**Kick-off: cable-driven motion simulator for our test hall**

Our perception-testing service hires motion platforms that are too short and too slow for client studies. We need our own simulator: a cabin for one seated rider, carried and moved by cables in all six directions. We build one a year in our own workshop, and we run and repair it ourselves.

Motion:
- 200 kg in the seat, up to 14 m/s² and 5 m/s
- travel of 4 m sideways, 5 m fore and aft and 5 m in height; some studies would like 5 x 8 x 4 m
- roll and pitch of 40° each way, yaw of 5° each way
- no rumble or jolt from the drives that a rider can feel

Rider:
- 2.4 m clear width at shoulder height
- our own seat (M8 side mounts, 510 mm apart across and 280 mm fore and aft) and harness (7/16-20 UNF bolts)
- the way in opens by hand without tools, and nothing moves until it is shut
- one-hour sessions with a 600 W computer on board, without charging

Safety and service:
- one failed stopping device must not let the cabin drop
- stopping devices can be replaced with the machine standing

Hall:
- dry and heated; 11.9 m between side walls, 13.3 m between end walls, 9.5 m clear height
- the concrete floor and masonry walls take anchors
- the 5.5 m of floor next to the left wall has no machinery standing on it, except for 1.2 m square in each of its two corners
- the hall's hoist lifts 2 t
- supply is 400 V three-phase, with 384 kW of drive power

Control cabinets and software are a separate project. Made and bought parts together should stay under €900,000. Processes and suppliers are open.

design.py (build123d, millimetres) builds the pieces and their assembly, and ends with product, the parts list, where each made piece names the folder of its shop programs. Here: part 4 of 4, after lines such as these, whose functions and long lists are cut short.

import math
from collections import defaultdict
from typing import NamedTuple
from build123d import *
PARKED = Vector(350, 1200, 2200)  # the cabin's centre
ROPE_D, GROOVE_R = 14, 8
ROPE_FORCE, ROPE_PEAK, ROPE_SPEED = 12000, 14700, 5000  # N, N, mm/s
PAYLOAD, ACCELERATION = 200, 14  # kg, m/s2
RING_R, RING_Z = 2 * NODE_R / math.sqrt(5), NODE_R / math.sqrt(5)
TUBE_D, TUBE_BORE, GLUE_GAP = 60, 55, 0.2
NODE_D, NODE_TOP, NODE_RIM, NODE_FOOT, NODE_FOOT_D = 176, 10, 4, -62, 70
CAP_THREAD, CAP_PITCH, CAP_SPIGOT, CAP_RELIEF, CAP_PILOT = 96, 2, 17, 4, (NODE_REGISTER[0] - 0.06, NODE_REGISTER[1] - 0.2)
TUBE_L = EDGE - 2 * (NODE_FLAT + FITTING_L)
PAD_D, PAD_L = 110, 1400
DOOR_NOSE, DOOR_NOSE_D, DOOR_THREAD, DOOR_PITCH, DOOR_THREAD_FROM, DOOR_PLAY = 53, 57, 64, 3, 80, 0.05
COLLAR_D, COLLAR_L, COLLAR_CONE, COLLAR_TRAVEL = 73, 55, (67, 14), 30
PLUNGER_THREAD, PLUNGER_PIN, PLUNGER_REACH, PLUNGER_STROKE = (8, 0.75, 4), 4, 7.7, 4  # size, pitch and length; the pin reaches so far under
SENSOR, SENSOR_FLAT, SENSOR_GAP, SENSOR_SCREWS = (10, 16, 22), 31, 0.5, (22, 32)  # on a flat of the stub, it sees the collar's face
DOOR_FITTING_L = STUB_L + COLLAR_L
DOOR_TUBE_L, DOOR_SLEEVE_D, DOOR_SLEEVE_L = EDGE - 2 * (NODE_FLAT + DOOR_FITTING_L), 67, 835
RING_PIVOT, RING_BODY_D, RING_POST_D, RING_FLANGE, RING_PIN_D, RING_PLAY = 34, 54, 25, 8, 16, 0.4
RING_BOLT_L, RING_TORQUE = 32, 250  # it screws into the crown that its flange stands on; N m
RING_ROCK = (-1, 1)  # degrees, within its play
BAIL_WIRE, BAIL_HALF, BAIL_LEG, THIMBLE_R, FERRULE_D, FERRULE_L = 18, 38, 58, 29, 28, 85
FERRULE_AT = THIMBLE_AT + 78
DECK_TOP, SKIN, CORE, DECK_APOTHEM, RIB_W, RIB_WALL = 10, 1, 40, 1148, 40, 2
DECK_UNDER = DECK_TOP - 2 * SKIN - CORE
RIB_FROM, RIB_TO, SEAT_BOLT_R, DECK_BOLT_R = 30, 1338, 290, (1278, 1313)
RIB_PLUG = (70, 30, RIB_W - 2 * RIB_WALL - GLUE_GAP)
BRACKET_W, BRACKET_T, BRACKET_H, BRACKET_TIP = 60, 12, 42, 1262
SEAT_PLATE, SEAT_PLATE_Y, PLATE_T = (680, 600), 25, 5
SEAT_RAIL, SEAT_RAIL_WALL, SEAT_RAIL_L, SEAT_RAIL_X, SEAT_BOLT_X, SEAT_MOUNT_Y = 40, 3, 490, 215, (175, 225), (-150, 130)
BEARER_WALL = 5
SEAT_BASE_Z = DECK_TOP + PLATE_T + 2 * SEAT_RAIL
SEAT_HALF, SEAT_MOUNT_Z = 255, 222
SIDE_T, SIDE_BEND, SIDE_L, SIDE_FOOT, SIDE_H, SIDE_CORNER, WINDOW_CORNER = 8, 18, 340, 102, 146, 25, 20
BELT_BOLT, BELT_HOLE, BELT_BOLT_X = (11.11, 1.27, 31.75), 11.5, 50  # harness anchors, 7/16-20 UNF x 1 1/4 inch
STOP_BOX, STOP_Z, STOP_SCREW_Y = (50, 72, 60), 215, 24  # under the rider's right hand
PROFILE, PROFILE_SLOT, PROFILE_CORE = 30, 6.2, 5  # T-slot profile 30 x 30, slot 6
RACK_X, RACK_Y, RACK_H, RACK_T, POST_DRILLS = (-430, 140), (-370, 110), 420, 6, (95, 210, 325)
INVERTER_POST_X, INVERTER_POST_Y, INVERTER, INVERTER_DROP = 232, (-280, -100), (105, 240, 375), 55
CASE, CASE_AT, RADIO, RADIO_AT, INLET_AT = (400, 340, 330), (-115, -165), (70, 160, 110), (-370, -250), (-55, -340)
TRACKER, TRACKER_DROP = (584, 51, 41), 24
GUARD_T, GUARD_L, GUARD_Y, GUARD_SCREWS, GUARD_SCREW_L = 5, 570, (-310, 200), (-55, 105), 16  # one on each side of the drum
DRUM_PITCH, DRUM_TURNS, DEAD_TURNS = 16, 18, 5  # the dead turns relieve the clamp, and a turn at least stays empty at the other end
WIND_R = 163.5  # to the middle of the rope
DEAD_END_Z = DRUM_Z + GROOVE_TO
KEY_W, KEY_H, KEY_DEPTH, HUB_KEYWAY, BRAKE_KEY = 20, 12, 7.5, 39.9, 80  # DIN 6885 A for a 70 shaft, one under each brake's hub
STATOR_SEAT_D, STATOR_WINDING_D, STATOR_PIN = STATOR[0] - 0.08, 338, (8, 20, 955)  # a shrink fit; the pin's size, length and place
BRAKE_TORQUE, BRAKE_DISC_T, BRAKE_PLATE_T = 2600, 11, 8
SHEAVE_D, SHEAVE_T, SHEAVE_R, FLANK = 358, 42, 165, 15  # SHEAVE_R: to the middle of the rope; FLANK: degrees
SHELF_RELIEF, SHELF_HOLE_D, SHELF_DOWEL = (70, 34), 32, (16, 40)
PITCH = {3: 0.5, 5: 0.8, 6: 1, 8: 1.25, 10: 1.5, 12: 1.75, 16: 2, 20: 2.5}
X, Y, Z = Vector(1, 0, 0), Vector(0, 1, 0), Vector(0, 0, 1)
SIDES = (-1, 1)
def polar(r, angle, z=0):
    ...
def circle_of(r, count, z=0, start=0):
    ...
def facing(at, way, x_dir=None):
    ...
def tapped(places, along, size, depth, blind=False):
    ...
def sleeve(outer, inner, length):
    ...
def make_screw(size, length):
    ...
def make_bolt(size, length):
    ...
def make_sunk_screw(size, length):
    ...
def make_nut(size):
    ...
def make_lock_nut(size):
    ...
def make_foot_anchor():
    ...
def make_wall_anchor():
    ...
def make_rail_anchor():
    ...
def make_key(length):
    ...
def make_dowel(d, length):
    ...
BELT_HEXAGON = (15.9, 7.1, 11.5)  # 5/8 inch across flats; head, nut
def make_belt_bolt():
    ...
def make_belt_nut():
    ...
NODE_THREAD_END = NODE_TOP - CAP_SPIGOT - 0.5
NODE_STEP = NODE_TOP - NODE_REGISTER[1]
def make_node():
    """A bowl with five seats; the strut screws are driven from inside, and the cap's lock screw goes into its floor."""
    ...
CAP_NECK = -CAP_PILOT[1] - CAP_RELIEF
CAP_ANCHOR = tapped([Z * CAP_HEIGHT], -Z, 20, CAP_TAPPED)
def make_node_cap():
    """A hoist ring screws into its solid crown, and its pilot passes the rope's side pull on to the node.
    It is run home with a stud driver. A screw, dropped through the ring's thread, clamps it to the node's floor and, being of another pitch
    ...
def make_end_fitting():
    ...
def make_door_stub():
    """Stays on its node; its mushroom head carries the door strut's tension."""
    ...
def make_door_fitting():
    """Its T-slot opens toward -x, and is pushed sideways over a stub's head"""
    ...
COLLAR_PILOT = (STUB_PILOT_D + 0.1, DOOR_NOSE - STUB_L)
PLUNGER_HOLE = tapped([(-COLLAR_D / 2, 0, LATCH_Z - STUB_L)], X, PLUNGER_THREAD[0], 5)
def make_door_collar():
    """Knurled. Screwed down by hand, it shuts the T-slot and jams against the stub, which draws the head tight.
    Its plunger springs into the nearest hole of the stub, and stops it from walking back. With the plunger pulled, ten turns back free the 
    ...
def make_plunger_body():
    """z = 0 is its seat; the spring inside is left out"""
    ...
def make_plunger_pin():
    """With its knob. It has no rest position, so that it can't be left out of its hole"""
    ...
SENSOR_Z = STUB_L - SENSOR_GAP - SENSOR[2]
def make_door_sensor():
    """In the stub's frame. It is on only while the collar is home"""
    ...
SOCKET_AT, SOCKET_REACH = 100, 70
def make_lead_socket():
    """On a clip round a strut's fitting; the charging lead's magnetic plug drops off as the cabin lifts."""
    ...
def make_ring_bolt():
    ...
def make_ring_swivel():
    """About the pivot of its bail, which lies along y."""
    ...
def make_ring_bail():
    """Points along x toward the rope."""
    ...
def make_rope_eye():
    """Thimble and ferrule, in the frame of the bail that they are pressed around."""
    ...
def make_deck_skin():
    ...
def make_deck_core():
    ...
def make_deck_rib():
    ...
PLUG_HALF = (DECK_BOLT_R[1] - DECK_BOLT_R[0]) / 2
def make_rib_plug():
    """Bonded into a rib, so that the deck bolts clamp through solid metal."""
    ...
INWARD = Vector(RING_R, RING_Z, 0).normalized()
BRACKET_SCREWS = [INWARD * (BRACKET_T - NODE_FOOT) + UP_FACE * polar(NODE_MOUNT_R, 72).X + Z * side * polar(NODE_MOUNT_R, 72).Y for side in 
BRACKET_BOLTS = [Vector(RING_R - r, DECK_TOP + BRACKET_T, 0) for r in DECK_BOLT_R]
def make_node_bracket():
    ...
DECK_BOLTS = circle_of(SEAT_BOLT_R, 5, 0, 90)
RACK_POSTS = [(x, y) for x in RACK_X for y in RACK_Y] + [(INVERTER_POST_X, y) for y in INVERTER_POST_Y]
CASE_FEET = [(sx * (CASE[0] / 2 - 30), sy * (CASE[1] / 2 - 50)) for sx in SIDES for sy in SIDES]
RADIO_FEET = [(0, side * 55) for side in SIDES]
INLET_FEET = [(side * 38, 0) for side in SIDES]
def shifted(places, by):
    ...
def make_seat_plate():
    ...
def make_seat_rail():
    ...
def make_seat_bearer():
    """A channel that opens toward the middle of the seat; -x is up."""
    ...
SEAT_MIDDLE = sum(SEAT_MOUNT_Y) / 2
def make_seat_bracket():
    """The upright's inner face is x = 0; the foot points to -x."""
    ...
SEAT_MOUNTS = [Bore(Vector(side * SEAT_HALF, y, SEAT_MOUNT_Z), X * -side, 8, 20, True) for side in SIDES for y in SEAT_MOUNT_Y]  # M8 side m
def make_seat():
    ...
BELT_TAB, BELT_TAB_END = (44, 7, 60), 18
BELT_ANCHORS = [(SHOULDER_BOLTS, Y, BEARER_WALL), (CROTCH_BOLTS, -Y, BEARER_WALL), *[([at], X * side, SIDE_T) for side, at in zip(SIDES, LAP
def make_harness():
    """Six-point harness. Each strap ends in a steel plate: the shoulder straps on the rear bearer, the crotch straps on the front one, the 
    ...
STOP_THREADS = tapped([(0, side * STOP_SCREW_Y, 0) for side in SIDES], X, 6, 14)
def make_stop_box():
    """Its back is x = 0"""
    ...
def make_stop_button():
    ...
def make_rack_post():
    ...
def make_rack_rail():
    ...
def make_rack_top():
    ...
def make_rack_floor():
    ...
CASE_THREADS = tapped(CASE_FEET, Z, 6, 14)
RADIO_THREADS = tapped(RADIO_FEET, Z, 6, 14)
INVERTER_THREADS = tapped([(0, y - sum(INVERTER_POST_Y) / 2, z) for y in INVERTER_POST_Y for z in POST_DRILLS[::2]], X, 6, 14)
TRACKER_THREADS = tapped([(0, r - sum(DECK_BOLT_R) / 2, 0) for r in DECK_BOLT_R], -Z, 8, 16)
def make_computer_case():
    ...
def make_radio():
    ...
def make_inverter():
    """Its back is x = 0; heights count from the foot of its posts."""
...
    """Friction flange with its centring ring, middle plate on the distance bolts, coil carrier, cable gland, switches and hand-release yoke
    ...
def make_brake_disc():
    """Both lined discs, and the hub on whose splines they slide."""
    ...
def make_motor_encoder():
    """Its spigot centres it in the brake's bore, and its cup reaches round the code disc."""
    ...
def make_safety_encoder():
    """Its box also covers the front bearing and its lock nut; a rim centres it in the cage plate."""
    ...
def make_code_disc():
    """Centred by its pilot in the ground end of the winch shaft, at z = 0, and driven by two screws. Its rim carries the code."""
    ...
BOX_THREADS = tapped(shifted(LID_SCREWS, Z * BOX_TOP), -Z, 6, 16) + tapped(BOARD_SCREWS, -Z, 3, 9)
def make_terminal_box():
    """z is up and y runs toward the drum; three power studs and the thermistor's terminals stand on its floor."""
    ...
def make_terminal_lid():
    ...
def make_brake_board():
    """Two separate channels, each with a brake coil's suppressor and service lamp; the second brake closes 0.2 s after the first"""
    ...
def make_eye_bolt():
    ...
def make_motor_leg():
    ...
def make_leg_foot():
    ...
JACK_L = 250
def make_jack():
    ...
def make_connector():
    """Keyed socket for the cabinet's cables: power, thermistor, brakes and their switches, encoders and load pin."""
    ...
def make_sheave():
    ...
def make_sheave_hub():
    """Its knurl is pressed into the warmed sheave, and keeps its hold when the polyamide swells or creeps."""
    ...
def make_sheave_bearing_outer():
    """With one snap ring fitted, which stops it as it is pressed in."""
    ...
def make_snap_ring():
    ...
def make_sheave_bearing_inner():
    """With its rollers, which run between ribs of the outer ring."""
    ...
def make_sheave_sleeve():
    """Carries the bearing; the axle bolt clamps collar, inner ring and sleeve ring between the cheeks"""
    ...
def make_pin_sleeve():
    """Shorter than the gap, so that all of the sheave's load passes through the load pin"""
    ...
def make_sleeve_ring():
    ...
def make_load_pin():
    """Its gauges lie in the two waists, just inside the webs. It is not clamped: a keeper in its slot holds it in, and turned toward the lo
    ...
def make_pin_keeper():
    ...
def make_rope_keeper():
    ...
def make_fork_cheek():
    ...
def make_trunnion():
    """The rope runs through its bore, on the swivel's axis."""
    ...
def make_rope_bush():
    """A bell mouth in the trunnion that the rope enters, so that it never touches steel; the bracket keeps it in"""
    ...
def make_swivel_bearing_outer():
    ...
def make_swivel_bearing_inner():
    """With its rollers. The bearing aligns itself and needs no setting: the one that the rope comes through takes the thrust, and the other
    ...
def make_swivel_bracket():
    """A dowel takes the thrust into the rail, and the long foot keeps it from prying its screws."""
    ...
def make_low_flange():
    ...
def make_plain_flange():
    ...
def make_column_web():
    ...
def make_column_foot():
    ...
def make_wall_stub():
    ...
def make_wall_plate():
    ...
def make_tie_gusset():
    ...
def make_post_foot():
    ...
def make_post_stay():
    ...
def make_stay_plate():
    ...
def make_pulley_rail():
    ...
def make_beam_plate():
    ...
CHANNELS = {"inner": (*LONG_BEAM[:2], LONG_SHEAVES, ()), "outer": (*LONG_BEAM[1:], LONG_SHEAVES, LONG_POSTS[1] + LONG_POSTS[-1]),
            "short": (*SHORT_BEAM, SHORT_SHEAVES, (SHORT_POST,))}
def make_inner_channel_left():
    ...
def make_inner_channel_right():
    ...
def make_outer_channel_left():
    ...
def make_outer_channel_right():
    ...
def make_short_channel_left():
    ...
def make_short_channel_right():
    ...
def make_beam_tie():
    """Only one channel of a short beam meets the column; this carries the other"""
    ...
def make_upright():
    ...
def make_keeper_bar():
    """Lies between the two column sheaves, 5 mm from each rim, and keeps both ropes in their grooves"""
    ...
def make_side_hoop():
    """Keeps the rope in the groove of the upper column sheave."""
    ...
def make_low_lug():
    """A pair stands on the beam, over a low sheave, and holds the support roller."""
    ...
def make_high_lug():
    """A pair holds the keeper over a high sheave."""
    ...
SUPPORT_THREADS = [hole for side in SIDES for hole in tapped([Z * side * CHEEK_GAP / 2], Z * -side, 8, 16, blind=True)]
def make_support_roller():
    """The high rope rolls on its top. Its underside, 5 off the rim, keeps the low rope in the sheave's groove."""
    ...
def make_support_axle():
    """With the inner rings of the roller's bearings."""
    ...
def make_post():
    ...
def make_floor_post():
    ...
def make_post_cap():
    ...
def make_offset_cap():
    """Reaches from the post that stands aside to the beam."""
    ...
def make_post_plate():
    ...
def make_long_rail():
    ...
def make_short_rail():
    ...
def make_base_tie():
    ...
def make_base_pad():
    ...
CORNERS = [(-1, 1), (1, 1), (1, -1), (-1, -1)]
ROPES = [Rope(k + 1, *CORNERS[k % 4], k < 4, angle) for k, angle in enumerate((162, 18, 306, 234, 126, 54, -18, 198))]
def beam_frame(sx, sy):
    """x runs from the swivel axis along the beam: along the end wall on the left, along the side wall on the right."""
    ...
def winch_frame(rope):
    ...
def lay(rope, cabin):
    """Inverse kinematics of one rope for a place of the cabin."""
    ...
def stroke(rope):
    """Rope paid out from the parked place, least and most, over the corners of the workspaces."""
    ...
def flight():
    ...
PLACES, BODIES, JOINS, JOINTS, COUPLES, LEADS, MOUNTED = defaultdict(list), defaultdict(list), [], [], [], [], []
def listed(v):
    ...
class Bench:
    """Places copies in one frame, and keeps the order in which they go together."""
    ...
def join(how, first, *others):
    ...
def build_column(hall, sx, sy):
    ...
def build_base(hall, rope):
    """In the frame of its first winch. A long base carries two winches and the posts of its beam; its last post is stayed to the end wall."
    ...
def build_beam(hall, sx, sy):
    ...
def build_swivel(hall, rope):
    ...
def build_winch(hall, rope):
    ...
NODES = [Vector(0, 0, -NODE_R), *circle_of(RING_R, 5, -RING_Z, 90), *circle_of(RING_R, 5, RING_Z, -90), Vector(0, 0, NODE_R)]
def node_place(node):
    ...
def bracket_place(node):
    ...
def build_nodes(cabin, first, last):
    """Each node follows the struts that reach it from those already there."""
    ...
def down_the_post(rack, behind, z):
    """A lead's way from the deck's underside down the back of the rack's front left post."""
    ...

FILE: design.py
def build_deck(deck):
    sectors = [Rot(0, 0, 126 + 72 * k) for k in range(5)]
    under = deck.fit_all("Deck skin", [Pos(0, 0, DECK_UNDER) * sector for sector in sectors])
    ribs = []
    for a in range(90, 450, 72):
        rib = deck.aside(facing(polar(RIB_FROM, a, DECK_UNDER + SKIN + CORE / 2), polar(1, a), polar(1, a + 90)))
        ribs.append(rib.fit("Deck rib", Location()))
        for r, way in ((SEAT_BOLT_R, -Z), (DECK_BOLT_R[0], Z)):
            join("glue", ribs[-1], rib.fit("Rib plug", facing((0, RIB_WALL - RIB_W / 2, r + PLUG_HALF - RIB_FROM), Y, Z), way, SEAT_BOLT_R + RIB_PLUG[0]))
        deck.take(f"rib {len(ribs)}", rib)
    cores = deck.fit_all("Deck core", [Pos(0, 0, DECK_UNDER + SKIN) * sector for sector in sectors])
    over = deck.fit_all("Deck skin", [Pos(0, 0, DECK_TOP - SKIN) * sector for sector in sectors])
    for k in range(5):
        for skin in (under[k], over[k]):
            join("glue", skin, cores[k], ribs[k], ribs[(k + 1) % 5])
    deck.fit_all("Node bracket", [Pos(0, 0, RING_Z) * bracket_place(node) for node in NODES[1:6]])
    corners = [p for r in DECK_BOLT_R for p in circle_of(r, 5, 0, 90)]
    deck.screw("Screw M8x70", shifted(corners, Z * (DECK_TOP + BRACKET_T)), Z)
    deck.screw("Lock nut M8", shifted(corners, Z * DECK_UNDER), -Z)

    # Rack and seat base are bolted to each other through the ribs.
    rack = deck.aside(Pos(0, 0, DECK_UNDER - RACK_T - RACK_H))
    rack.fit("Rack top", Pos(0, 0, RACK_H))
    rack.fit_all("Rack post", [Pos(*p) for p in RACK_POSTS], -Z)
    rack.screw("Sunk screw M6x20", shifted(RACK_POSTS, Z * (RACK_H + RACK_T)), Z)
    rack.fit_all("Rack rail", [facing((RACK_X[0] + PROFILE / 2, y, POST_DRILLS[1]), X, Y) for y in RACK_Y], -Z, 250)
    for x, side in zip(RACK_X, SIDES):
        rack.screw("Screw M6x45", [(x + side * PROFILE / 2, y, POST_DRILLS[1]) for y in RACK_Y], X * side)
    rack.fit("Inverter", Pos(INVERTER_POST_X + PROFILE / 2, sum(INVERTER_POST_Y) / 2, 0), X)
    rack.screw("Screw M6x40", [(INVERTER_POST_X - PROFILE / 2, y, z) for y in INVERTER_POST_Y for z in POST_DRILLS[::2]], -X)
    base = deck.aside()
    plate = base.fit("Seat plate", Pos(0, 0, DECK_TOP))
    rails = base.fit_all("Seat rail", [facing((side * SEAT_RAIL_X, SEAT_MIDDLE - SEAT_RAIL_L / 2, SEAT_BASE_Z - 1.5 * SEAT_RAIL), Y, -X) for side in SIDES])
    bearers = base.fit_all("Seat bearer", [facing((side * SEAT_RAIL_L / 2, y + side * SEAT_RAIL / 2, SEAT_BASE_Z - SEAT_RAIL / 2), X * -side, -Z)
                                           for side, y in zip(SIDES, SEAT_MOUNT_Y)])
    for rail in rails:
        join("weld", rail, plate, *bearers)
    base.fit_all("Seat bracket", [Pos(side * SEAT_HALF, SEAT_MIDDLE, SEAT_BASE_Z) * Rot(0, 0, 90 - 90 * side) for side in SIDES])
    feet = [Vector(side * x, y, SEAT_BASE_Z) for side in SIDES for x in SEAT_BOLT_X for y in SEAT_MOUNT_Y]
    base.screw("Screw M8x25", shifted(feet, Z * SIDE_T), Z)
    base.screw("Lock nut M8", shifted(feet, -Z * BEARER_WALL), -Z, 17)
    stop = base.within(Pos(-SEAT_HALF - SIDE_T, SEAT_MIDDLE, STOP_Z) * Rot(0, 0, 180))
    stop.step([stop.copy("Stop box", Location()), stop.copy("Stop button", Pos(STOP_BOX[0] / 2, 0, STOP_BOX[2] / 2))], X)
    stop.screw("Screw M6x20", [hole.at - X * SIDE_T for hole in STOP_THREADS], -X)
    deck.take("seat base", base)
    deck.take("rack", rack, -Z)
    deck.screw("Screw M8x70", shifted(DECK_BOLTS, Z * (DECK_TOP + PLATE_T)), Z)
    deck.screw("Lock nut M8", shifted(DECK_BOLTS, Z * (DECK_UNDER - RACK_T)), -Z)
    tray = rack.aside()
    tray.fit("Rack floor", Pos(0, 0, -RACK_T))
    tray.fit("Computer case", Pos(*CASE_AT))
    tray.fit("Radio", Pos(*RADIO_AT))
    tray.screw("Screw M6x16", shifted(shifted(CASE_FEET, CASE_AT) + shifted(RADIO_FEET, RADIO_AT), -Z * RACK_T), -Z)
    inlet = tray.fit("Power inlet", Pos(*INLET_AT, -RACK_T), -Z)
    tray.screw("Screw M6x12", shifted(INLET_FEET, (*INLET_AT, -RACK_T - 6)), -Z)
    join("press", inlet, tray.fit("Inlet plug", Pos(*INLET_AT, -RACK_T - 175), -Z, 50))  # pushed in by hand
    deck.take("rack floor", tray, -Z, 400)
    deck.screw("Screw M6x20", shifted(RACK_POSTS, Z * (DECK_UNDER - 2 * RACK_T - RACK_H)), -Z)
    deck.fit("Seat", Location(), Z, 250)
    for side in SIDES:
        deck.screw("Screw M8x25", [(side * (SEAT_HALF + SIDE_T), y, SEAT_MOUNT_Z) for y in SEAT_MOUNT_Y], X * side)
    deck.steps.append({"put": [deck.copy("Harness", Location())], "in_place": "threaded"})
    for bolts, way, wall in BELT_ANCHORS:
        deck.screw("Belt bolt", shifted(bolts, way * BELT_TAB[1]), way)
        deck.screw("Belt nut", shifted(bolts, -way * wall), -way)

    case = Vector(*CASE_AT) - Y * (CASE[1] / 2 + 2)
    side_of_inverter = Vector(INVERTER_POST_X + 60, -190, -12)
    rack.lead(12, "yellow plastic", (case + Vector(-120, 0, 70), -Y), (case + Vector(20, -60, 125), X), ((110, -400, 50), (1, 0, -0.7)), ((270, -330, -50), (0.5, 1, 0)), (side_of_inverter, Z))
    rack.lead(16, "red plastic", (case + Vector(30, -14, 100), -Y), ((20, -420, 40), (1, 0, -0.3)), ((190, -400, -40), (1, 0.5, -0.4)), (side_of_inverter + Vector(20, -50, 0), Z))
    rack.lead(10, "black plastic", ((INLET_AT[0] + 17, INLET_AT[1], -50), X), ((180, -220, -70), X), (side_of_inverter + Y * 50, Z))
    rack.lead(10, "black plastic", (side_of_inverter + Y * 95, -Z), ((130, -60, -75), -X), ((-40, -60, -1), Z))
    radio = Vector(*RADIO_AT, 60)
    rack.lead(6, "grey plastic", (case + Vector(-177, 0, 60), -Y), (case + Vector(-215, -36, 60), -X), (radio - Y * (RADIO[1] / 2 + 1), Y))
    edge, over = Vector(-630, NODES[3].Y, 0), TUBE_D / 2 + 5  # the stop button's lead lies on the deck, and goes round the front strut
    deck.lead(6, "grey plastic", stop.spot((STOP_BOX[0] / 2, 0, -STOP_BOX[2] / 2 - 1), -Z), ((-290, -200, DECK_TOP + PLATE_T + 6), -Y), ((-330, -400, DECK_TOP + 4), (-0.35, -1, 0)),
              (edge + Vector(40, 160, DECK_TOP + 4), (-0.35, -1, 0)), (edge + Z * over, -Y), (edge - Y * over, -Z), (edge - Z * (over + 3), Y), ((-540, -700, DECK_UNDER - 4), (0.2, 1, 0)),
              *down_the_post(rack, 25, 130), rack.spot(radio - X * (RADIO[0] / 2 + 1), X))
    return rack

def build_cabin(hall):
    cabin = hall.aside(Pos(PARKED), "cabin")
    build_nodes(cabin, 0, 6)
    deck = cabin.aside(Pos(0, 0, -RING_Z))
    rack = build_deck(deck)
    cabin.take("deck", deck, Z, 900)
    for node in NODES[1:6]:
        cabin.within(bracket_place(node)).screw("Screw M8x25", BRACKET_SCREWS, INWARD)
    build_nodes(cabin, 6, 12)
    mount = cabin.within(bracket_place(NODES[6]))
    mount.fit("Node bracket", Location(), INWARD)
    mount.screw("Screw M8x25", BRACKET_SCREWS, INWARD)
    tracker = Vector(0, -sum(DECK_BOLT_R) / 2, RING_Z - DECK_TOP - BRACKET_T)
    cabin.fit("Tracker", Pos(tracker), -Z)
    mount.screw("Screw M8x25", shifted(BRACKET_BOLTS, -Y * BRACKET_T), -Y, aside=X * 200 + Z * 200)
    for node in NODES:
        cap = cabin.within(node_place(node) * Pos(0, 0, NODE_TOP))
        cap.fit("Node cap", Location(), Z, 30)
        cap.screw("Screw M10x65", [(0, 0, 0)], Z, 120)

    def down_the_diagonal(aside):
        """From the upper front node to the lower left one, and round the front strut under the deck."""
        down, top, foot = (NODES[3] - NODES[6]).normalized(), NODES[6] + X * aside, NODES[3] + X * aside
        return ((top + down * 330 + Y * 36, down), (foot - down * 300 + Y * 36, down), (foot + Vector(150, 10, 45), (0.6, -0.8, 0)), (foot + Vector(170, -42, 0), -Z),
                (foot + Vector(180, 30, -42), (0.2, 1, 0)), deck.spot((aside - 570, -700, DECK_UNDER - 4), (0.25, 1, 0)))

    cabin.lead(6, "black plastic", (tracker + Vector(-120, -TRACKER[1] / 2 - 1, -45), -Y), *down_the_diagonal(0), *down_the_post(rack, 35, 330),
               rack.spot((CASE_AT[0] - CASE[0] / 2 - 1, -200, 270), X))
    past_the_corner = ((NODES[4] + Vector(-102, 42, 0), (-0.2, 0.2, -1)), deck.spot((715, -1120, DECK_UNDER - 14), (-1, 0.3, 0)), deck.spot((-400, -640, DECK_UNDER - 3), (-1, 1, 0)))
    for place, side, way in zip(PLACES["Door sensor"], SIDES, (past_the_corner, ((NODES[6] + Vector(-40, 62, -110), (-0.5, 0.2, -0.85)), *down_the_diagonal(8)))):
        cabin.lead(4, "black plastic", Bench(place, "cabin").spot((-SENSOR_FLAT - SENSOR[0] / 2, side * (SENSOR[1] / 2 + 1), SENSOR_Z + 10), Y * side), *way,
                   *down_the_post(rack, 50 + 5 * side, 150), rack.spot((RADIO_AT[0] - RADIO[0] / 2 - 1, RADIO_AT[1] - 35 + 10 * side, 85), X))
    socket = Bench(PLACES["Lead socket"][0], "cabin")
    cabin.lead(6, "white plastic", rack.spot((INVERTER_POST_X + 70, -270, -12), -Z), (NODES[0] + Vector(190, -70, 30), (-0.5, -0.1, -1)), (NODES[0] + Vector(40, -135, -25), (-1, 0, 0.1)),
               socket.spot((SOCKET_REACH - 12, 11, 0), -Y))
    hall.lead(6, "white plastic", socket.spot((SOCKET_REACH + 1, 0, 0), X, "frame"), (PARKED + NODES[0] + Vector(-85, -125, -200), -Z), ((250, 850, 3), (-0.3, -1, 0)),
              ((-10, -330, 3), (0.3, -1, 0)), ((600, -750, 3), (1, 0.2, 0)), ((1500, -760, 3), (1, -0.2, 0)))
    return cabin


def hang(cabin, rope):
    """Hoist ring and rope eye."""
    k, parked = rope.number, lay(rope, Pos(PARKED))
    ring, world = Bench(Location(), "cabin", cabin.steps), Bench(Location())
    swivel = facing(parked.pivot, parked.bolt, parked.pins.cross(parked.bolt))
    bail = facing(parked.pivot, parked.pins.cross(parked.way), -parked.way)
    eye = "rope eye 1" if k == 1 else f"bail {k}"
    *_, loop, thimble = ring.step([ring.copy("Ring bolt", swivel * Pos(0, 0, -RING_PIVOT)), ring.copy("Ring swivel", swivel, f"ring {k}"),
                                   ring.copy("Ring bail", bail, f"bail {k}"), ring.copy("Rope eye", bail, eye)], parked.bolt, RING_BOLT_L + 15)
    if k == 1:
        world.hinge("rope 1", "exit sheave 1", eye, parked.pivot, parked.way, type="slide", range=stroke(rope))
        COUPLES.append({"follows": "rope 1", "drive": "winch 1", "ratio": round(math.radians(WIND_R), 4), "cable": True})
        world.hinge("twist 1", eye, "bail 1", parked.pivot, parked.way, slack=True)
        world.hinge("bail 1", "bail 1", "ring 1", parked.pivot, -parked.pins, slack=True)
        world.hinge("ring 1", "ring 1", "cabin", parked.pivot, -parked.bolt, slack=True, type="ball", range={"tilt": RING_ROCK, "lean": RING_ROCK})
    else:
        join("linked", thimble, loop)
        world.hinge(f"ring {k}", "cabin", f"ring {k}", parked.pivot, parked.bolt, slack=True)
        world.hinge(f"bail {k}", f"ring {k}", f"bail {k}", parked.pivot, parked.pins, slack=True)

    def around(bench, centre, come, go, angles, body=None):
        return [bench.spot(centre + (come * math.sin(t) - go * math.cos(t)) * SHEAVE_R, come * math.cos(t) + go * math.sin(t), body) for t in map(math.radians, angles)]

    winch, beam, along = Bench(winch_frame(rope)), Bench(beam_frame(rope.sx, rope.sy)), Z if rope.high else -Z
    turns = DEAD_TURNS + math.ceil(stroke(rope)[1] / (2 * math.pi * WIND_R))
    wound = [winch.spot(polar(WIND_R, a, DEAD_END_Z - DRUM_PITCH * a / 360), polar(1, a + 90, -DRUM_PITCH / (2 * math.pi * WIND_R)))
             for a in (22, *range(60, 360 * turns + 1, 60))]
    axle = rope.exit + parked.heading * SHEAVE_R
    world.lead(ROPE_D, "steel", winch.spot((78, -88, DEAD_END_Z), (0.8, 0.55, 0), f"drum {k}"), winch.spot((110, -62, DEAD_END_Z), (0.7, 0.7, 0)),
               winch.spot((139, -22, DEAD_END_Z), (0.45, 0.9, 0)), *wound,
               *around(beam, rope.beam_sheave, Z, -X, (0, 45, 90)), *around(beam, rope.column_sheave, -X, along, (0, 45, 90)),
               *around(world, axle, along, parked.heading, (0, 40, 80), f"fork {k}"), *around(world, axle, along, parked.heading, (parked.wrap,), f"exit sheave {k}"),
               world.spot(parked.pivot - parked.way * (FERRULE_AT + FERRULE_L), parked.way, eye))


def build_all():
    hall = Bench(Location())
    for corner in CORNERS:
        build_column(hall, *corner)
    for rope in ROPES:
        if not rope.second:
            build_base(hall, rope)
    for rope in ROPES:
        build_winch(hall, rope)
    for corner in CORNERS:
        build_beam(hall, *corner)
    for rope in ROPES:
        build_swivel(hall, rope)
    cabin = build_cabin(hall)
    for rope in ROPES:
        hang(cabin, rope)
    hall.take("cabin", cabin, Z, 500)
    return hall.steps


def copies(piece, shape):
    return [place * shape for place in PLACES[piece]]


def threads(holes, male=False, pitch=None):
    return [{"male": male, "d": h.d, "pitch": pitch or PITCH.get(h.d, 1.5), "from": listed(h.at), "to": listed(h.at + h.along * h.depth)} for h in holes if h.tapped]


def stud(size, length, pitch=None):
    return threads(tapped([(0, 0, 0)], -Z, size, length), True, pitch)


def made(piece, material, finish, **more):
    return {piece: {"folder": piece.lower().replace(" ", "_"), "material": material, "finish": finish, **more}}


def bought(piece, name, finish, material, grams, **more):
    return {piece: {"bought": name, "finish": finish, "material": material, "grams": grams, **more}}


if __name__ == "__main__":
    order = build_all()
    assembly = Compound(children=[
        *copies("Column foot", make_column_foot()),  # Column foot
        *copies("Column web", make_column_web()),  # Column web
        *copies("Low flange", make_low_flange()),  # Low flange
        *copies("Plain flange", make_plain_flange()),  # Plain flange
        *copies("Wall stub", make_wall_stub()),  # Wall stub
        *copies("Wall plate", make_wall_plate()),  # Wall plate
        *copies("Tie gusset", make_tie_gusset()),  # Tie gusset
        *copies("Pulley rail", make_pulley_rail()),  # Pulley rail
        *copies("Foot anchor", make_foot_anchor()),  # Foot anchor
        *copies("Wall anchor", make_wall_anchor()),  # Wall anchor
        *copies("Short rail", make_short_rail()),  # Short rail
        *copies("Base tie", make_base_tie()),  # Base tie
        *copies("Base pad", make_base_pad()),  # Base pad
        *copies("Rail anchor", make_rail_anchor()),  # Rail anchor
        *copies("Long rail", make_long_rail()),  # Long rail
        *copies("Post plate", make_post_plate()),  # Post plate
        *copies("Post", make_post()),  # Post
        *copies("Post cap", make_post_cap()),  # Post cap
        *copies("Offset cap", make_offset_cap()),  # Offset cap
        *copies("Post stay", make_post_stay()),  # Post stay
        *copies("Stay plate", make_stay_plate()),  # Stay plate
        *copies("Motor plate", make_motor_plate()),  # Motor plate
        *copies("Top bar", make_top_bar()),  # Top bar
        *copies("Low bar", make_low_bar()),  # Low bar
        *copies("Free plate", make_free_plate()),  # Free plate
        *copies("Roller bar", make_roller_bar()),  # Roller bar
        *copies("Roller collar", make_roller_collar()),  # Roller collar
        *copies("Pressure roller", make_pressure_roller()),  # Pressure roller
        *copies("Roller spacer", make_roller_spacer()),  # Roller spacer
        *copies("Drum", make_drum()),  # Drum
        *copies("Drum disc", make_drum_disc()),  # Drum disc
        *copies("Rope clamp", make_rope_clamp()),  # Rope clamp
        *copies("Winch shaft", make_winch_shaft()),  # Winch shaft
        *copies("Locking assembly", make_locking_assembly()),  # Locking assembly
        *copies("Drum bearing outer", make_roller_bearing_outer()),  # Drum bearing outer
        *copies("Drum bearing inner", make_roller_bearing_inner()),  # Drum bearing inner
        *copies("Rotor", make_rotor()),  # Rotor
        *copies("Motor housing", make_motor_housing()),  # Motor housing
        *copies("Stator pin", make_dowel(*STATOR_PIN[:2])),  # Stator pin
        *copies("Stator", make_stator()),  # Stator
        *copies("Motor shield", make_motor_shield()),  # Motor shield
        *copies("Shaft seal", make_shaft_seal()),  # Shaft seal
        *copies("Floating bearing outer", make_roller_bearing_outer()),  # Floating bearing outer
        *copies("Floating bearing inner", make_roller_bearing_inner()),  # Floating bearing inner
        *copies("Brake key", make_key(BRAKE_KEY)),  # Brake key
        *copies("Brake", make_brake()),  # Brake
        *copies("Brake disc", make_brake_disc()),  # Brake disc
        *copies("Motor encoder", make_motor_encoder()),  # Motor encoder
        *copies("Motor code disc", make_code_disc()),  # Motor code disc
        *copies("Safety encoder", make_safety_encoder()),  # Safety encoder
        *copies("Safety code disc", make_code_disc()),  # Safety code disc
        *copies("Terminal box", make_terminal_box()),  # Terminal box
        *copies("Brake board", make_brake_board()),  # Brake board
        *copies("Terminal lid", make_terminal_lid()),  # Terminal lid
        *copies("Eye bolt", make_eye_bolt()),  # Eye bolt
        *copies("Rating plate", make_rating_plate()),  # Rating plate
        *copies("Drum cover", make_drum_cover()),  # Drum cover
        *copies("Guard strip", make_guard_strip()),  # Guard strip
        *copies("Drum guard", make_drum_guard()),  # Drum guard
        *copies("Guard screw", make_guard_screw()),  # Guard screw
        *copies("Motor leg", make_motor_leg()),  # Motor leg
        *copies("Leg foot", make_leg_foot()),  # Leg foot
        *copies("Jack", make_jack()),  # Jack
        *copies("Connector", make_connector()),  # Connector
        *copies("Beam plate", make_beam_plate()),  # Beam plate
        *copies("Inner channel right", make_inner_channel_right()),  # Inner channel right
        *copies("Outer channel right", make_outer_channel_right()),  # Outer channel right
        *copies("Upright", make_upright()),  # Upright
        *copies("Inner channel left", make_inner_channel_left()),  # Inner channel left
        *copies("Outer channel left", make_outer_channel_left()),  # Outer channel left
        *copies("High lug", make_high_lug()),  # High lug
        *copies("Low lug", make_low_lug()),  # Low lug
        *copies("Support axle", make_support_axle()),  # Support axle
        *copies("Support roller", make_support_roller()),  # Support roller
        *copies("Side hoop", make_side_hoop()),  # Side hoop
        *copies("Keeper bar", make_keeper_bar()),  # Keeper bar
        *copies("Sheave", make_sheave()),  # Sheave
        *copies("Sheave hub", make_sheave_hub()),  # Sheave hub
        *copies("Sheave bearing inner", make_sheave_bearing_inner()),  # Sheave bearing inner
        *copies("Sheave bearing outer", make_sheave_bearing_outer()),  # Sheave bearing outer
        *copies("Snap ring", make_snap_ring()),  # Snap ring
        *copies("Sheave sleeve", make_sheave_sleeve()),  # Sheave sleeve
        *copies("Pin sleeve", make_pin_sleeve()),  # Pin sleeve
        *copies("Sleeve ring", make_sleeve_ring()),  # Sleeve ring
        *copies("Load pin", make_load_pin()),  # Load pin
        *copies("Pin keeper", make_pin_keeper()),  # Pin keeper
        *copies("Post foot", make_post_foot()),  # Post foot
        *copies("Floor post", make_floor_post()),  # Floor post
        *copies("Short channel right", make_short_channel_right()),  # Short channel right
        *copies("Short channel left", make_short_channel_left()),  # Short channel left
        *copies("Beam tie", make_beam_tie()),  # Beam tie
        *copies("Fork cheek", make_fork_cheek()),  # Fork cheek
        *copies("Trunnion", make_trunnion()),  # Trunnion
        *copies("Rope keeper", make_rope_keeper()),  # Rope keeper
        *copies("Rope bush", make_rope_bush()),  # Rope bush
        *copies("Swivel bearing outer", make_swivel_bearing_outer()),  # Swivel bearing outer
        *copies("Swivel bearing inner", make_swivel_bearing_inner()),  # Swivel bearing inner
        *copies("Swivel bracket", make_swivel_bracket()),  # Swivel bracket
        *copies("Bracket dowel", make_dowel(*SHELF_DOWEL)),  # Bracket dowel
        *copies("Node", make_node()),  # Node
        *copies("Truss tube", sleeve(TUBE_D, TUBE_BORE, TUBE_L)),  # Truss tube
        *copies("End fitting", make_end_fitting()),  # End fitting
        *copies("Foam pad", sleeve(PAD_D, TUBE_D + 0.1, PAD_L)),  # Foam pad
        *copies("Lead socket", make_lead_socket()),  # Lead socket
        *copies("Deck skin", make_deck_skin()),  # Deck skin
        *copies("Deck rib", make_deck_rib()),  # Deck rib
        *copies("Rib plug", make_rib_plug()),  # Rib plug
        *copies("Deck core", make_deck_core()),  # Deck core
        *copies("Node bracket", make_node_bracket()),  # Node bracket
        *copies("Rack top", make_rack_top()),  # Rack top
        *copies("Rack post", make_rack_post()),  # Rack post
        *copies("Rack rail", make_rack_rail()),  # Rack rail
        *copies("Inverter", make_inverter()),  # Inverter
        *copies("Seat plate", make_seat_plate()),  # Seat plate
        *copies("Seat rail", make_seat_rail()),  # Seat rail
        *copies("Seat bearer", make_seat_bearer()),  # Seat bearer
        *copies("Seat bracket", make_seat_bracket()),  # Seat bracket
        *copies("Stop box", make_stop_box()),  # Stop box
        *copies("Stop button", make_stop_button()),  # Stop button
        *copies("Rack floor", make_rack_floor()),  # Rack floor
        *copies("Computer case", make_computer_case()),  # Computer case
        *copies("Radio", make_radio()),  # Radio
        *copies("Power inlet", make_power_inlet()),  # Power inlet
        *copies("Inlet plug", make_inlet_plug()),  # Inlet plug
        *copies("Seat", make_seat()),  # Seat
        *copies("Harness", make_harness()),  # Harness
        *copies("Belt bolt", make_belt_bolt()),  # Belt bolt
        *copies("Belt nut", make_belt_nut()),  # Belt nut
        *copies("Door tube", sleeve(TUBE_D, TUBE_BORE, DOOR_TUBE_L)),  # Door tube
        *copies("Door sleeve", sleeve(DOOR_SLEEVE_D, TUBE_D + 2 * GLUE_GAP, DOOR_SLEEVE_L)),  # Door sleeve
        *copies("Door fitting", make_door_fitting()),  # Door fitting
        *copies("Door stub", make_door_stub()),  # Door stub
        *copies("Door collar", make_door_collar()),  # Door collar
        *copies("Plunger body", make_plunger_body()),  # Plunger body
        *copies("Plunger pin", make_plunger_pin()),  # Plunger pin
        *copies("Door sensor", make_door_sensor()),  # Door sensor
        *copies("Tracker", make_tracker()),  # Tracker
        *copies("Node cap", make_node_cap()),  # Node cap
        *copies("Ring bolt", make_ring_bolt()),  # Ring bolt
        *copies("Ring swivel", make_ring_swivel()),  # Ring swivel
        *copies("Ring bail", make_ring_bail()),  # Ring bail
        *copies("Rope eye", make_rope_eye()),  # Rope eye
        *copies("Bolt M12x25", make_bolt(12, 25)),  # Bolt M12x25
        *copies("Bolt M16x35", make_bolt(16, 35)),  # Bolt M16x35
        *copies("Bolt M16x90", make_bolt(16, 90)),  # Bolt M16x90
        *copies("Bolt M20x110", make_bolt(20, 110)),  # Bolt M20x110
        *copies("Lock nut M8", make_lock_nut(8)),  # Lock nut M8
        *copies("Lock nut M20", make_lock_nut(20)),  # Lock nut M20
        *copies("Nut M20", make_nut(20)),  # Nut M20
        *copies("Screw M3x8", make_screw(3, 8)),  # Screw M3x8
        *copies("Screw M3x16", make_screw(3, 16)),  # Screw M3x16
        *copies("Screw M6x12", make_screw(6, 12)),  # Screw M6x12
        *copies("Screw M6x16", make_screw(6, 16)),  # Screw M6x16
        *copies("Screw M6x20", make_screw(6, 20)),  # Screw M6x20
        *copies("Screw M6x25", make_screw(6, 25)),  # Screw M6x25
        *copies("Screw M6x40", make_screw(6, 40)),  # Screw M6x40
        *copies("Screw M6x45", make_screw(6, 45)),  # Screw M6x45
        *copies("Screw M8x16", make_screw(8, 16)),  # Screw M8x16
        *copies("Screw M8x20", make_screw(8, 20)),  # Screw M8x20
        *copies("Screw M8x25", make_screw(8, 25)),  # Screw M8x25
        *copies("Screw M8x30", make_screw(8, 30)),  # Screw M8x30
        *copies("Screw M8x70", make_screw(8, 70)),  # Screw M8x70
        *copies("Screw M8x90", make_screw(8, 90)),  # Screw M8x90
        *copies("Screw M10x65", make_screw(10, 65)),  # Screw M10x65
        *copies("Screw M12x25", make_screw(12, 25)),  # Screw M12x25
        *copies("Screw M12x45", make_screw(12, 45)),  # Screw M12x45
        *copies("Screw M12x70", make_screw(12, 70)),  # Screw M12x70
        *copies("Screw M16x25", make_screw(16, 25)),  # Screw M16x25
        *copies("Screw M16x55", make_screw(16, 55)),  # Screw M16x55
        *copies("Screw M16x240", make_screw(16, 240)),  # Screw M16x240
        *copies("Sunk screw M6x20", make_sunk_screw(6, 20)),  # Sunk screw M6x20
        *copies("Sunk screw M10x35", make_sunk_screw(10, 35)),  # Sunk screw M10x35
    ])

    STEEL, MILD, ALLOY = "structural steel S355", "mild steel S235", "aluminium 7075-T6"
    BLACK, BLUE = "#17171a paint", "#2456c0 paint"
    STANDARDS = {"Screw": "ISO4762", "Bolt": "ISO4017", "Sunk screw": "ISO10642", "Nut": "ISO4032", "Lock nut": "ISO7040"}
    RING = f"swivel hoist ring M20 x {RING_BOLT_L}, 2.5 t at {RING_TORQUE} N m, with the 14 mm wire rope pressed on over a thimble"
    MOTOR = "frameless torque motor 48 kW, 400 V, 85 A, 1960 N m at 234 rpm, with winding thermistor"
    BRAKE = f"spring-applied twin-disc safety brake {BRAKE_TORQUE} N m, 24 V 5 A, with release and wear switches, steel hub 70 S7 and cable gland"
    BEARING, SWIVEL = "sealed spherical roller bearing BS2-2216-2RSK on adapter sleeve H 316 E", "sealed spherical roller bearing BS2-2208-2RS"
    STOP = "emergency stop button, two contacts 24 V, in its box with cable gland"
    SUPPORT = "flanged polyamide rope roller 44 x 60 on two sealed ball bearings, axle tapped M8"
    PLUNGER = "spring-loaded mini index plunger M8 x 0.75, pin 4, without rest position"
    cap_thread = tapped([(0, 0, CAP_NECK)], -Z, CAP_THREAD, CAP_SPIGOT + CAP_NECK)
    node_thread = tapped([(0, 0, NODE_STEP)], -Z, CAP_THREAD, NODE_STEP - NODE_THREAD_END)
    door_thread = tapped([(0, 0, DOOR_THREAD_FROM)], Z, DOOR_THREAD, DOOR_FITTING_L - DOOR_THREAD_FROM)
    collar_thread = tapped([(0, 0, COLLAR_PILOT[1])], Z, DOOR_THREAD, COLLAR_L - COLLAR_PILOT[1])

    # Screws in tapped holes on the cabin, the drums and the motors go in with medium thread lock.
    # The M8 screws of the seat and the deck are class 10.9, and their nuts class 10.
    pieces = {name: {"bought": f"{STANDARDS[kind]} {size}"} for name in PLACES for kind, _, size in [name.rpartition(" ")] if kind in STANDARDS}
    for name in ("Column foot", "Column web", "Low flange", "Plain flange", "Wall plate", "Pulley rail", "Beam plate", "Fork cheek", "Trunnion", "Swivel bracket",
                 "Seat plate", "Seat rail", "Seat bearer", "Seat bracket", "Tie gusset", "Post foot", "Stay plate", "Keeper bar"):
        pieces |= made(name, STEEL, BLACK)
    for name in ("Wall stub", "Long rail", "Short rail", "Base tie", "Base pad", "Post plate", "Post", "Floor post", "Post cap", "Offset cap", "Upright", "Beam tie", "Low lug",
                 "High lug", "Side hoop", "Post stay", *[f"{kind.title()} channel {hand}" for kind in CHANNELS for hand in ("left", "right")]):
        pieces |= made(name, MILD, BLACK)
    for name in ("Free plate", "Motor plate", "Top bar", "Low bar", "Motor housing", "Motor shield", "Motor leg", "Leg foot"):
        pieces |= made(name, STEEL, BLUE)
    for name in ("Drum", "Drum disc", "Roller bar", "Roller collar", "Roller spacer", "Sheave hub", "Sheave sleeve", "Pin sleeve", "Sleeve ring", "Pin keeper", "Rope keeper"):
        pieces |= made(name, STEEL, "zinc steel")
    for name in ("Rack top", "Rack floor"):
        pieces |= made(name, "aluminium 5052-H32", "aluminium")
    for name in ("Rack post", "Rack rail", "Deck rib", "Rib plug"):
        pieces |= made(name, "aluminium 6063-T6", "aluminium")

    for entry in (
        made("Node", ALLOY, "aluminium", threads=threads(node_thread, pitch=CAP_PITCH)),
        made("Node cap", ALLOY, "aluminium", threads=threads(cap_thread, True, CAP_PITCH) + threads(CAP_ANCHOR)),
        made("End fitting", ALLOY, "#55534e anodised aluminium"),
        made("Door stub", ALLOY, "#55534e anodised aluminium"),
        made("Door fitting", ALLOY, "#55534e anodised aluminium", threads=threads(door_thread, True, DOOR_PITCH)),
        made("Door collar", ALLOY, "#55534e anodised aluminium", threads=threads(collar_thread, pitch=DOOR_PITCH) + threads(PLUNGER_HOLE, pitch=PLUNGER_THREAD[1])),
        made("Node bracket", ALLOY, "aluminium"),
        made("Deck skin", "aluminium 5052-H32", "white paint"),
        made("Winch shaft", "alloy steel 42CrMo4", "steel"),
        made("Pressure roller", "acetal (POM)", "black plastic"),
        made("Rope bush", "acetal (POM)", "black plastic"),
        made("Rope clamp", STEEL, "#d8c060 zinc steel"),
        made("Drum guard", "PC", "clear"),
        made("Drum cover", "PC", "clear"),
        made("Sheave", "PA6", "#e2d820 plastic"),
        made("Brake board", "FR4", "green plastic"),
        bought("Truss tube", "carbon fibre tube 60 x 55, cut to length", "#262522 paint", "carbon fibre", 1030),
        bought("Door tube", "carbon fibre tube 60 x 55, cut to the door's length", "#262522 paint", "carbon fibre", 995),
        bought("Door sleeve", "carbon fibre tube 67 x 60.4, cut to length", "#1c1c1c paint", "carbon fibre", 855),
        bought("Foam pad", "foam tube 110 x 60, cut to length", "black rubber", "foam", 280),
        bought("Deck core", "aluminium honeycomb 40 mm, 50 kg/m3, cut to shape", "aluminium", "aluminium", 1800),
        bought("Ring bolt", RING, "blackened steel", "steel", 430, threads=stud(20, RING_BOLT_L)),
        bought("Ring swivel", RING, "#f0501e paint", "steel", 500),
        bought("Ring bail", RING, "#f0501e paint", "steel", 560),
        bought("Rope eye", RING, "zinc steel", "steel", 650),
        bought("Plunger body", PLUNGER, "stainless steel", "stainless steel", 6, threads=stud(*PLUNGER_THREAD[::2], PLUNGER_THREAD[1])),
        bought("Plunger pin", PLUNGER, "black plastic", "stainless steel", 8),
        bought("Door sensor", "flush inductive safety sensor 24 V, two outputs, range 4 mm, with its cable", "black plastic", "PBT-GF30", 8),
        bought("Seat", "racing bucket seat with M8 side mounts", "#3c3c40 plastic", "glass fibre", 7000, threads=threads(SEAT_MOUNTS)),
        bought("Harness", "six-point harness with shoulder pads and bolt-on end plates", "#1b1b1d plastic", "fabric", 2000),
        bought("Belt bolt", "harness bolt 7/16-20 UNF x 1 1/4 inch", "zinc steel", "steel", 36, threads=stud(*BELT_BOLT[::2], BELT_BOLT[1])),
        bought("Belt nut", "lock nut 7/16-20 UNF", "zinc steel", "steel", 11, threads=threads(tapped([(0, 0, 0)], Z, BELT_BOLT[0], BELT_HEXAGON[2]), pitch=BELT_BOLT[1])),
        bought("Stop box", STOP, "#e8c818 plastic", "PC", 150, threads=threads(STOP_THREADS)),
        bought("Stop button", STOP, "#c0281e plastic", "PA6", 25),
        bought("Lead socket", "magnetic break-away socket 230 V 6 A, on a pipe clip 57", "white plastic", "PA6", 60),
        bought("Computer case", "rugged computer 230 V 600 W, in one case with a protected 24 V 1 kWh battery", "black plastic", "plastic", 17000, threads=threads(CASE_THREADS)),
        bought("Radio", "industrial radio link with safe inputs for a stop button and two sensors, 24 V 6 W", "black plastic", "aluminium", 700, threads=threads(RADIO_THREADS)),
        bought("Inverter", "inverter and charger 24 V to 230 V 800 W", "#1e56a8 paint", "aluminium", 8000, threads=threads(INVERTER_THREADS)),
        bought("Power inlet", "charging inlet 230 V 16 A", "black plastic", "PA6", 220),
        bought("Inlet plug", "sealing plug for a 16 A inlet", "#a81c20 plastic", "PA6", 130),
        bought("Tracker", "three-camera tracking bar 12 V 36 W", "white paint", "aluminium", 1300, threads=threads(TRACKER_THREADS)),
        bought("Stator", MOTOR, "copper", "steel", 135000),
        bought("Rotor", MOTOR, "steel", "steel", 105000),
        bought("Brake", BRAKE, "#8d8a84 paint", "steel", 58000, threads=threads(BRAKE_THREADS)),
        bought("Brake disc", BRAKE, "blackened steel", "steel", 10000),
        bought("Drum bearing outer", BEARING, "steel", "steel", 1500),
        bought("Drum bearing inner", BEARING, "steel", "steel", 2300),
        bought("Floating bearing outer", BEARING, "steel", "steel", 1500),
        bought("Floating bearing inner", BEARING, "steel", "steel", 2300),
        bought("Locking assembly", "self-centring locking assembly 70 x 110 x 50, 5900 N m", "steel", "steel", 2200),
        bought("Shaft seal", "radial shaft seal DIN 3760 A 70 x 90 x 10", "black rubber", "rubber NBR", 35),
        bought("Stator pin", "dowel pin ISO 8734 8 m6 x 20", "steel", "steel", 8),
        bought("Bracket dowel", "dowel pin ISO 8734 16 m6 x 40", "steel", "steel", 62),
        bought("Snap ring", "circlip WRE 68", "blackened steel", "spring steel", 15, flexible=True),
        bought("Sheave bearing outer", "sealed sheave bearing SL04 5008 PP", "steel", "steel", 320),
        bought("Sheave bearing inner", "sealed sheave bearing SL04 5008 PP", "steel", "steel", 240),
        bought("Support axle", SUPPORT, "zinc steel", "steel", 100, threads=threads(SUPPORT_THREADS)),
        bought("Support roller", SUPPORT, "black plastic", "PA6", 130),
        bought("Swivel bearing outer", SWIVEL, "steel", "steel", 260),
        bought("Swivel bearing inner", SWIVEL, "steel", "steel", 320),
        bought("Motor encoder", "bearingless absolute multi-turn encoder 25 bit, 5 V, with cable gland", "aluminium", "aluminium", 1100),
        bought("Motor code disc", "code disc 60 x 30, read on its rim by the bearingless motor encoder", "steel", "steel", 650),
        bought("Safety encoder", "bearingless safety encoder SIL 3 in its housing, with cable gland, 24 V", "#ece8dc paint", "aluminium", 2200),
        bought("Safety code disc", "code disc 60 x 30, read on its rim by the bearingless safety encoder", "steel", "steel", 650),
        bought("Load pin", "load pin 25 mm, 30 kN, 4 to 20 mA, with keeper slot and cable gland", "stainless steel", "stainless steel", 560),
        bought("Terminal box", "motor terminal box 690 V 125 A, with M32 and M20 cable glands", BLUE, "aluminium", 2050, threads=threads(BOX_THREADS)),
        bought("Terminal lid", "terminal box lid with gasket", BLUE, "aluminium", 600),
        bought("Connector", "heavy-duty modular connector 690 V 125 A with brake and signal inserts", "grey paint", "aluminium", 900),
        bought("Guard screw", "flanged button head screw ISO 7380-2 M6 x 16", "zinc steel", "steel", 5, threads=stud(6, GUARD_SCREW_L)),
        bought("Guard strip", "self-adhesive rubber strip 25 x 2, cut to length and punched", "#c4c8d0 rubber", "rubber EPDM", 7),
        bought("Rating plate", "self-adhesive aluminium rating plate 80 x 50", "aluminium", "aluminium", 11),
        bought("Eye bolt", "eye bolt DIN 580 M12", BLUE, "steel", 180, threads=stud(12, 18)),  # lifts the housing and stator, not the whole winch
        bought("Jack", "levelling foot M20", "zinc steel", "steel", 800, threads=threads(tapped([(0, 0, JACK_L)], -Z, 20, JACK_L - 50), True)),
        bought("Wall anchor", "resin anchor M16 for dynamic loads, with filling washer and nut", "zinc steel", "steel", 105),
        bought("Foot anchor", "wedge anchor M16 x 150 with nut", "zinc steel", "steel", 105),
        bought("Rail anchor", "wedge anchor M16 x 125 with nut", "zinc steel", "steel", 90),  # the anchors are weighed as far as they stand out
        bought("Brake key", "parallel key DIN 6885 A 20 x 12 x 80", "steel", "steel", 143),
    ):
        pieces |= entry

    product = {
        "name": "Cable-driven motion simulator",
        "yearly": 1,
        "pieces": pieces,
        "bodies": dict(BODIES),
        "joins": JOINS,
        "joints": JOINTS,
        "couples": COUPLES,
        "drives": [{"joint": f"winch {k}", "by": [f"Stator-{k}", f"Rotor-{k}"], "rated": round(ROPE_FORCE * WIND_R / 1000), "peak": round(ROPE_PEAK * WIND_R / 1000),
                    "speed": round(math.degrees(ROPE_SPEED / WIND_R)), "brake": True} for k in range(1, 9)],
        "tools": [{"on": "Seat-1", "at": listed(PARKED), "payload_kg": PAYLOAD}],
        # Supply, from cabinets that stand apart and are left out. Each winch has one connector on its base.
        #   DC link 560 V from 3 x 400 V, 384 kW: a 125 A fuse and an inverter a winch, 85 A, 105 A peak -> grey screened 4 x 16 mm2 XLPE cable for 90 C, laid in free air -> terminal studs -> stator.
        #   The fourth core earths the terminal box and motor; the winding thermistor -> its own cable -> trips the inverter.
        #   Brake rail 24 V, 120 A, buffered by a battery. Each of the 16 coils, 5 A, has its own 8 A fuse, two force-guided contactors in series that open both poles,
        #   and its own two-core cable: 4 mm2 to the connector, 2.5 mm2 on -> its channel of the brake board -> the brake. At 30 m the coil still gets 22.4 V.
        #   No core on the winch stays live when the contactors are open.
        #   Each brake's release and wear switches -> their own cable -> safe inputs. The controller reads them and the contactors' mirror contacts at each
        #   change, and gives no torque against a brake that hasn't lifted. Before each day's first ride the motor tests each brake alone at its peak.
        #   Sensor rail 24 V, 5 A, fused and buffered: safety encoder -> grey cable -> safety controller; load pin -> beam lead -> analogue input.
        #   The inverter feeds the motor encoder 5 V through the white cable.
        #   Stop buttons, door locks and a mains failure work on the safety controller. It ramps all winches down together at 14 m/s2, on the buffered DC link and
        #   its braking resistor, then drops the brakes and cuts the inverters' torque. If even that fails, the first brake stops the drum, and the second follows 0.2 s later.
        #   Cabin: protected battery 24 V, 40 A -> red and yellow leads -> inverter 230 V -> black lead -> computer -> grey lead -> radio, and black lead -> tracker.
        #   The rider's stop button -> grey lead, and both door sensors -> black leads -> the radio's safe inputs. The robot moves only while both collars
        #   are home; a lost link stops it too.
        #   When parked the cabin is charged through the white lead, which drops off its socket, or through the inlet.
        "cables": LEADS,
        "order": order,
        "show": flight(),
        "carries": [{"on": ["Seat-1"], "newtons": round(PAYLOAD * (9.81 + ACCELERATION))}],
        "stands": False,
        "mounted": MOUNTED,  # what the floor holds; both side walls also hold the columns, by their wall anchors
        "spec": {"grams": 13500000, "volts": 400, "watts": 384000},
    }
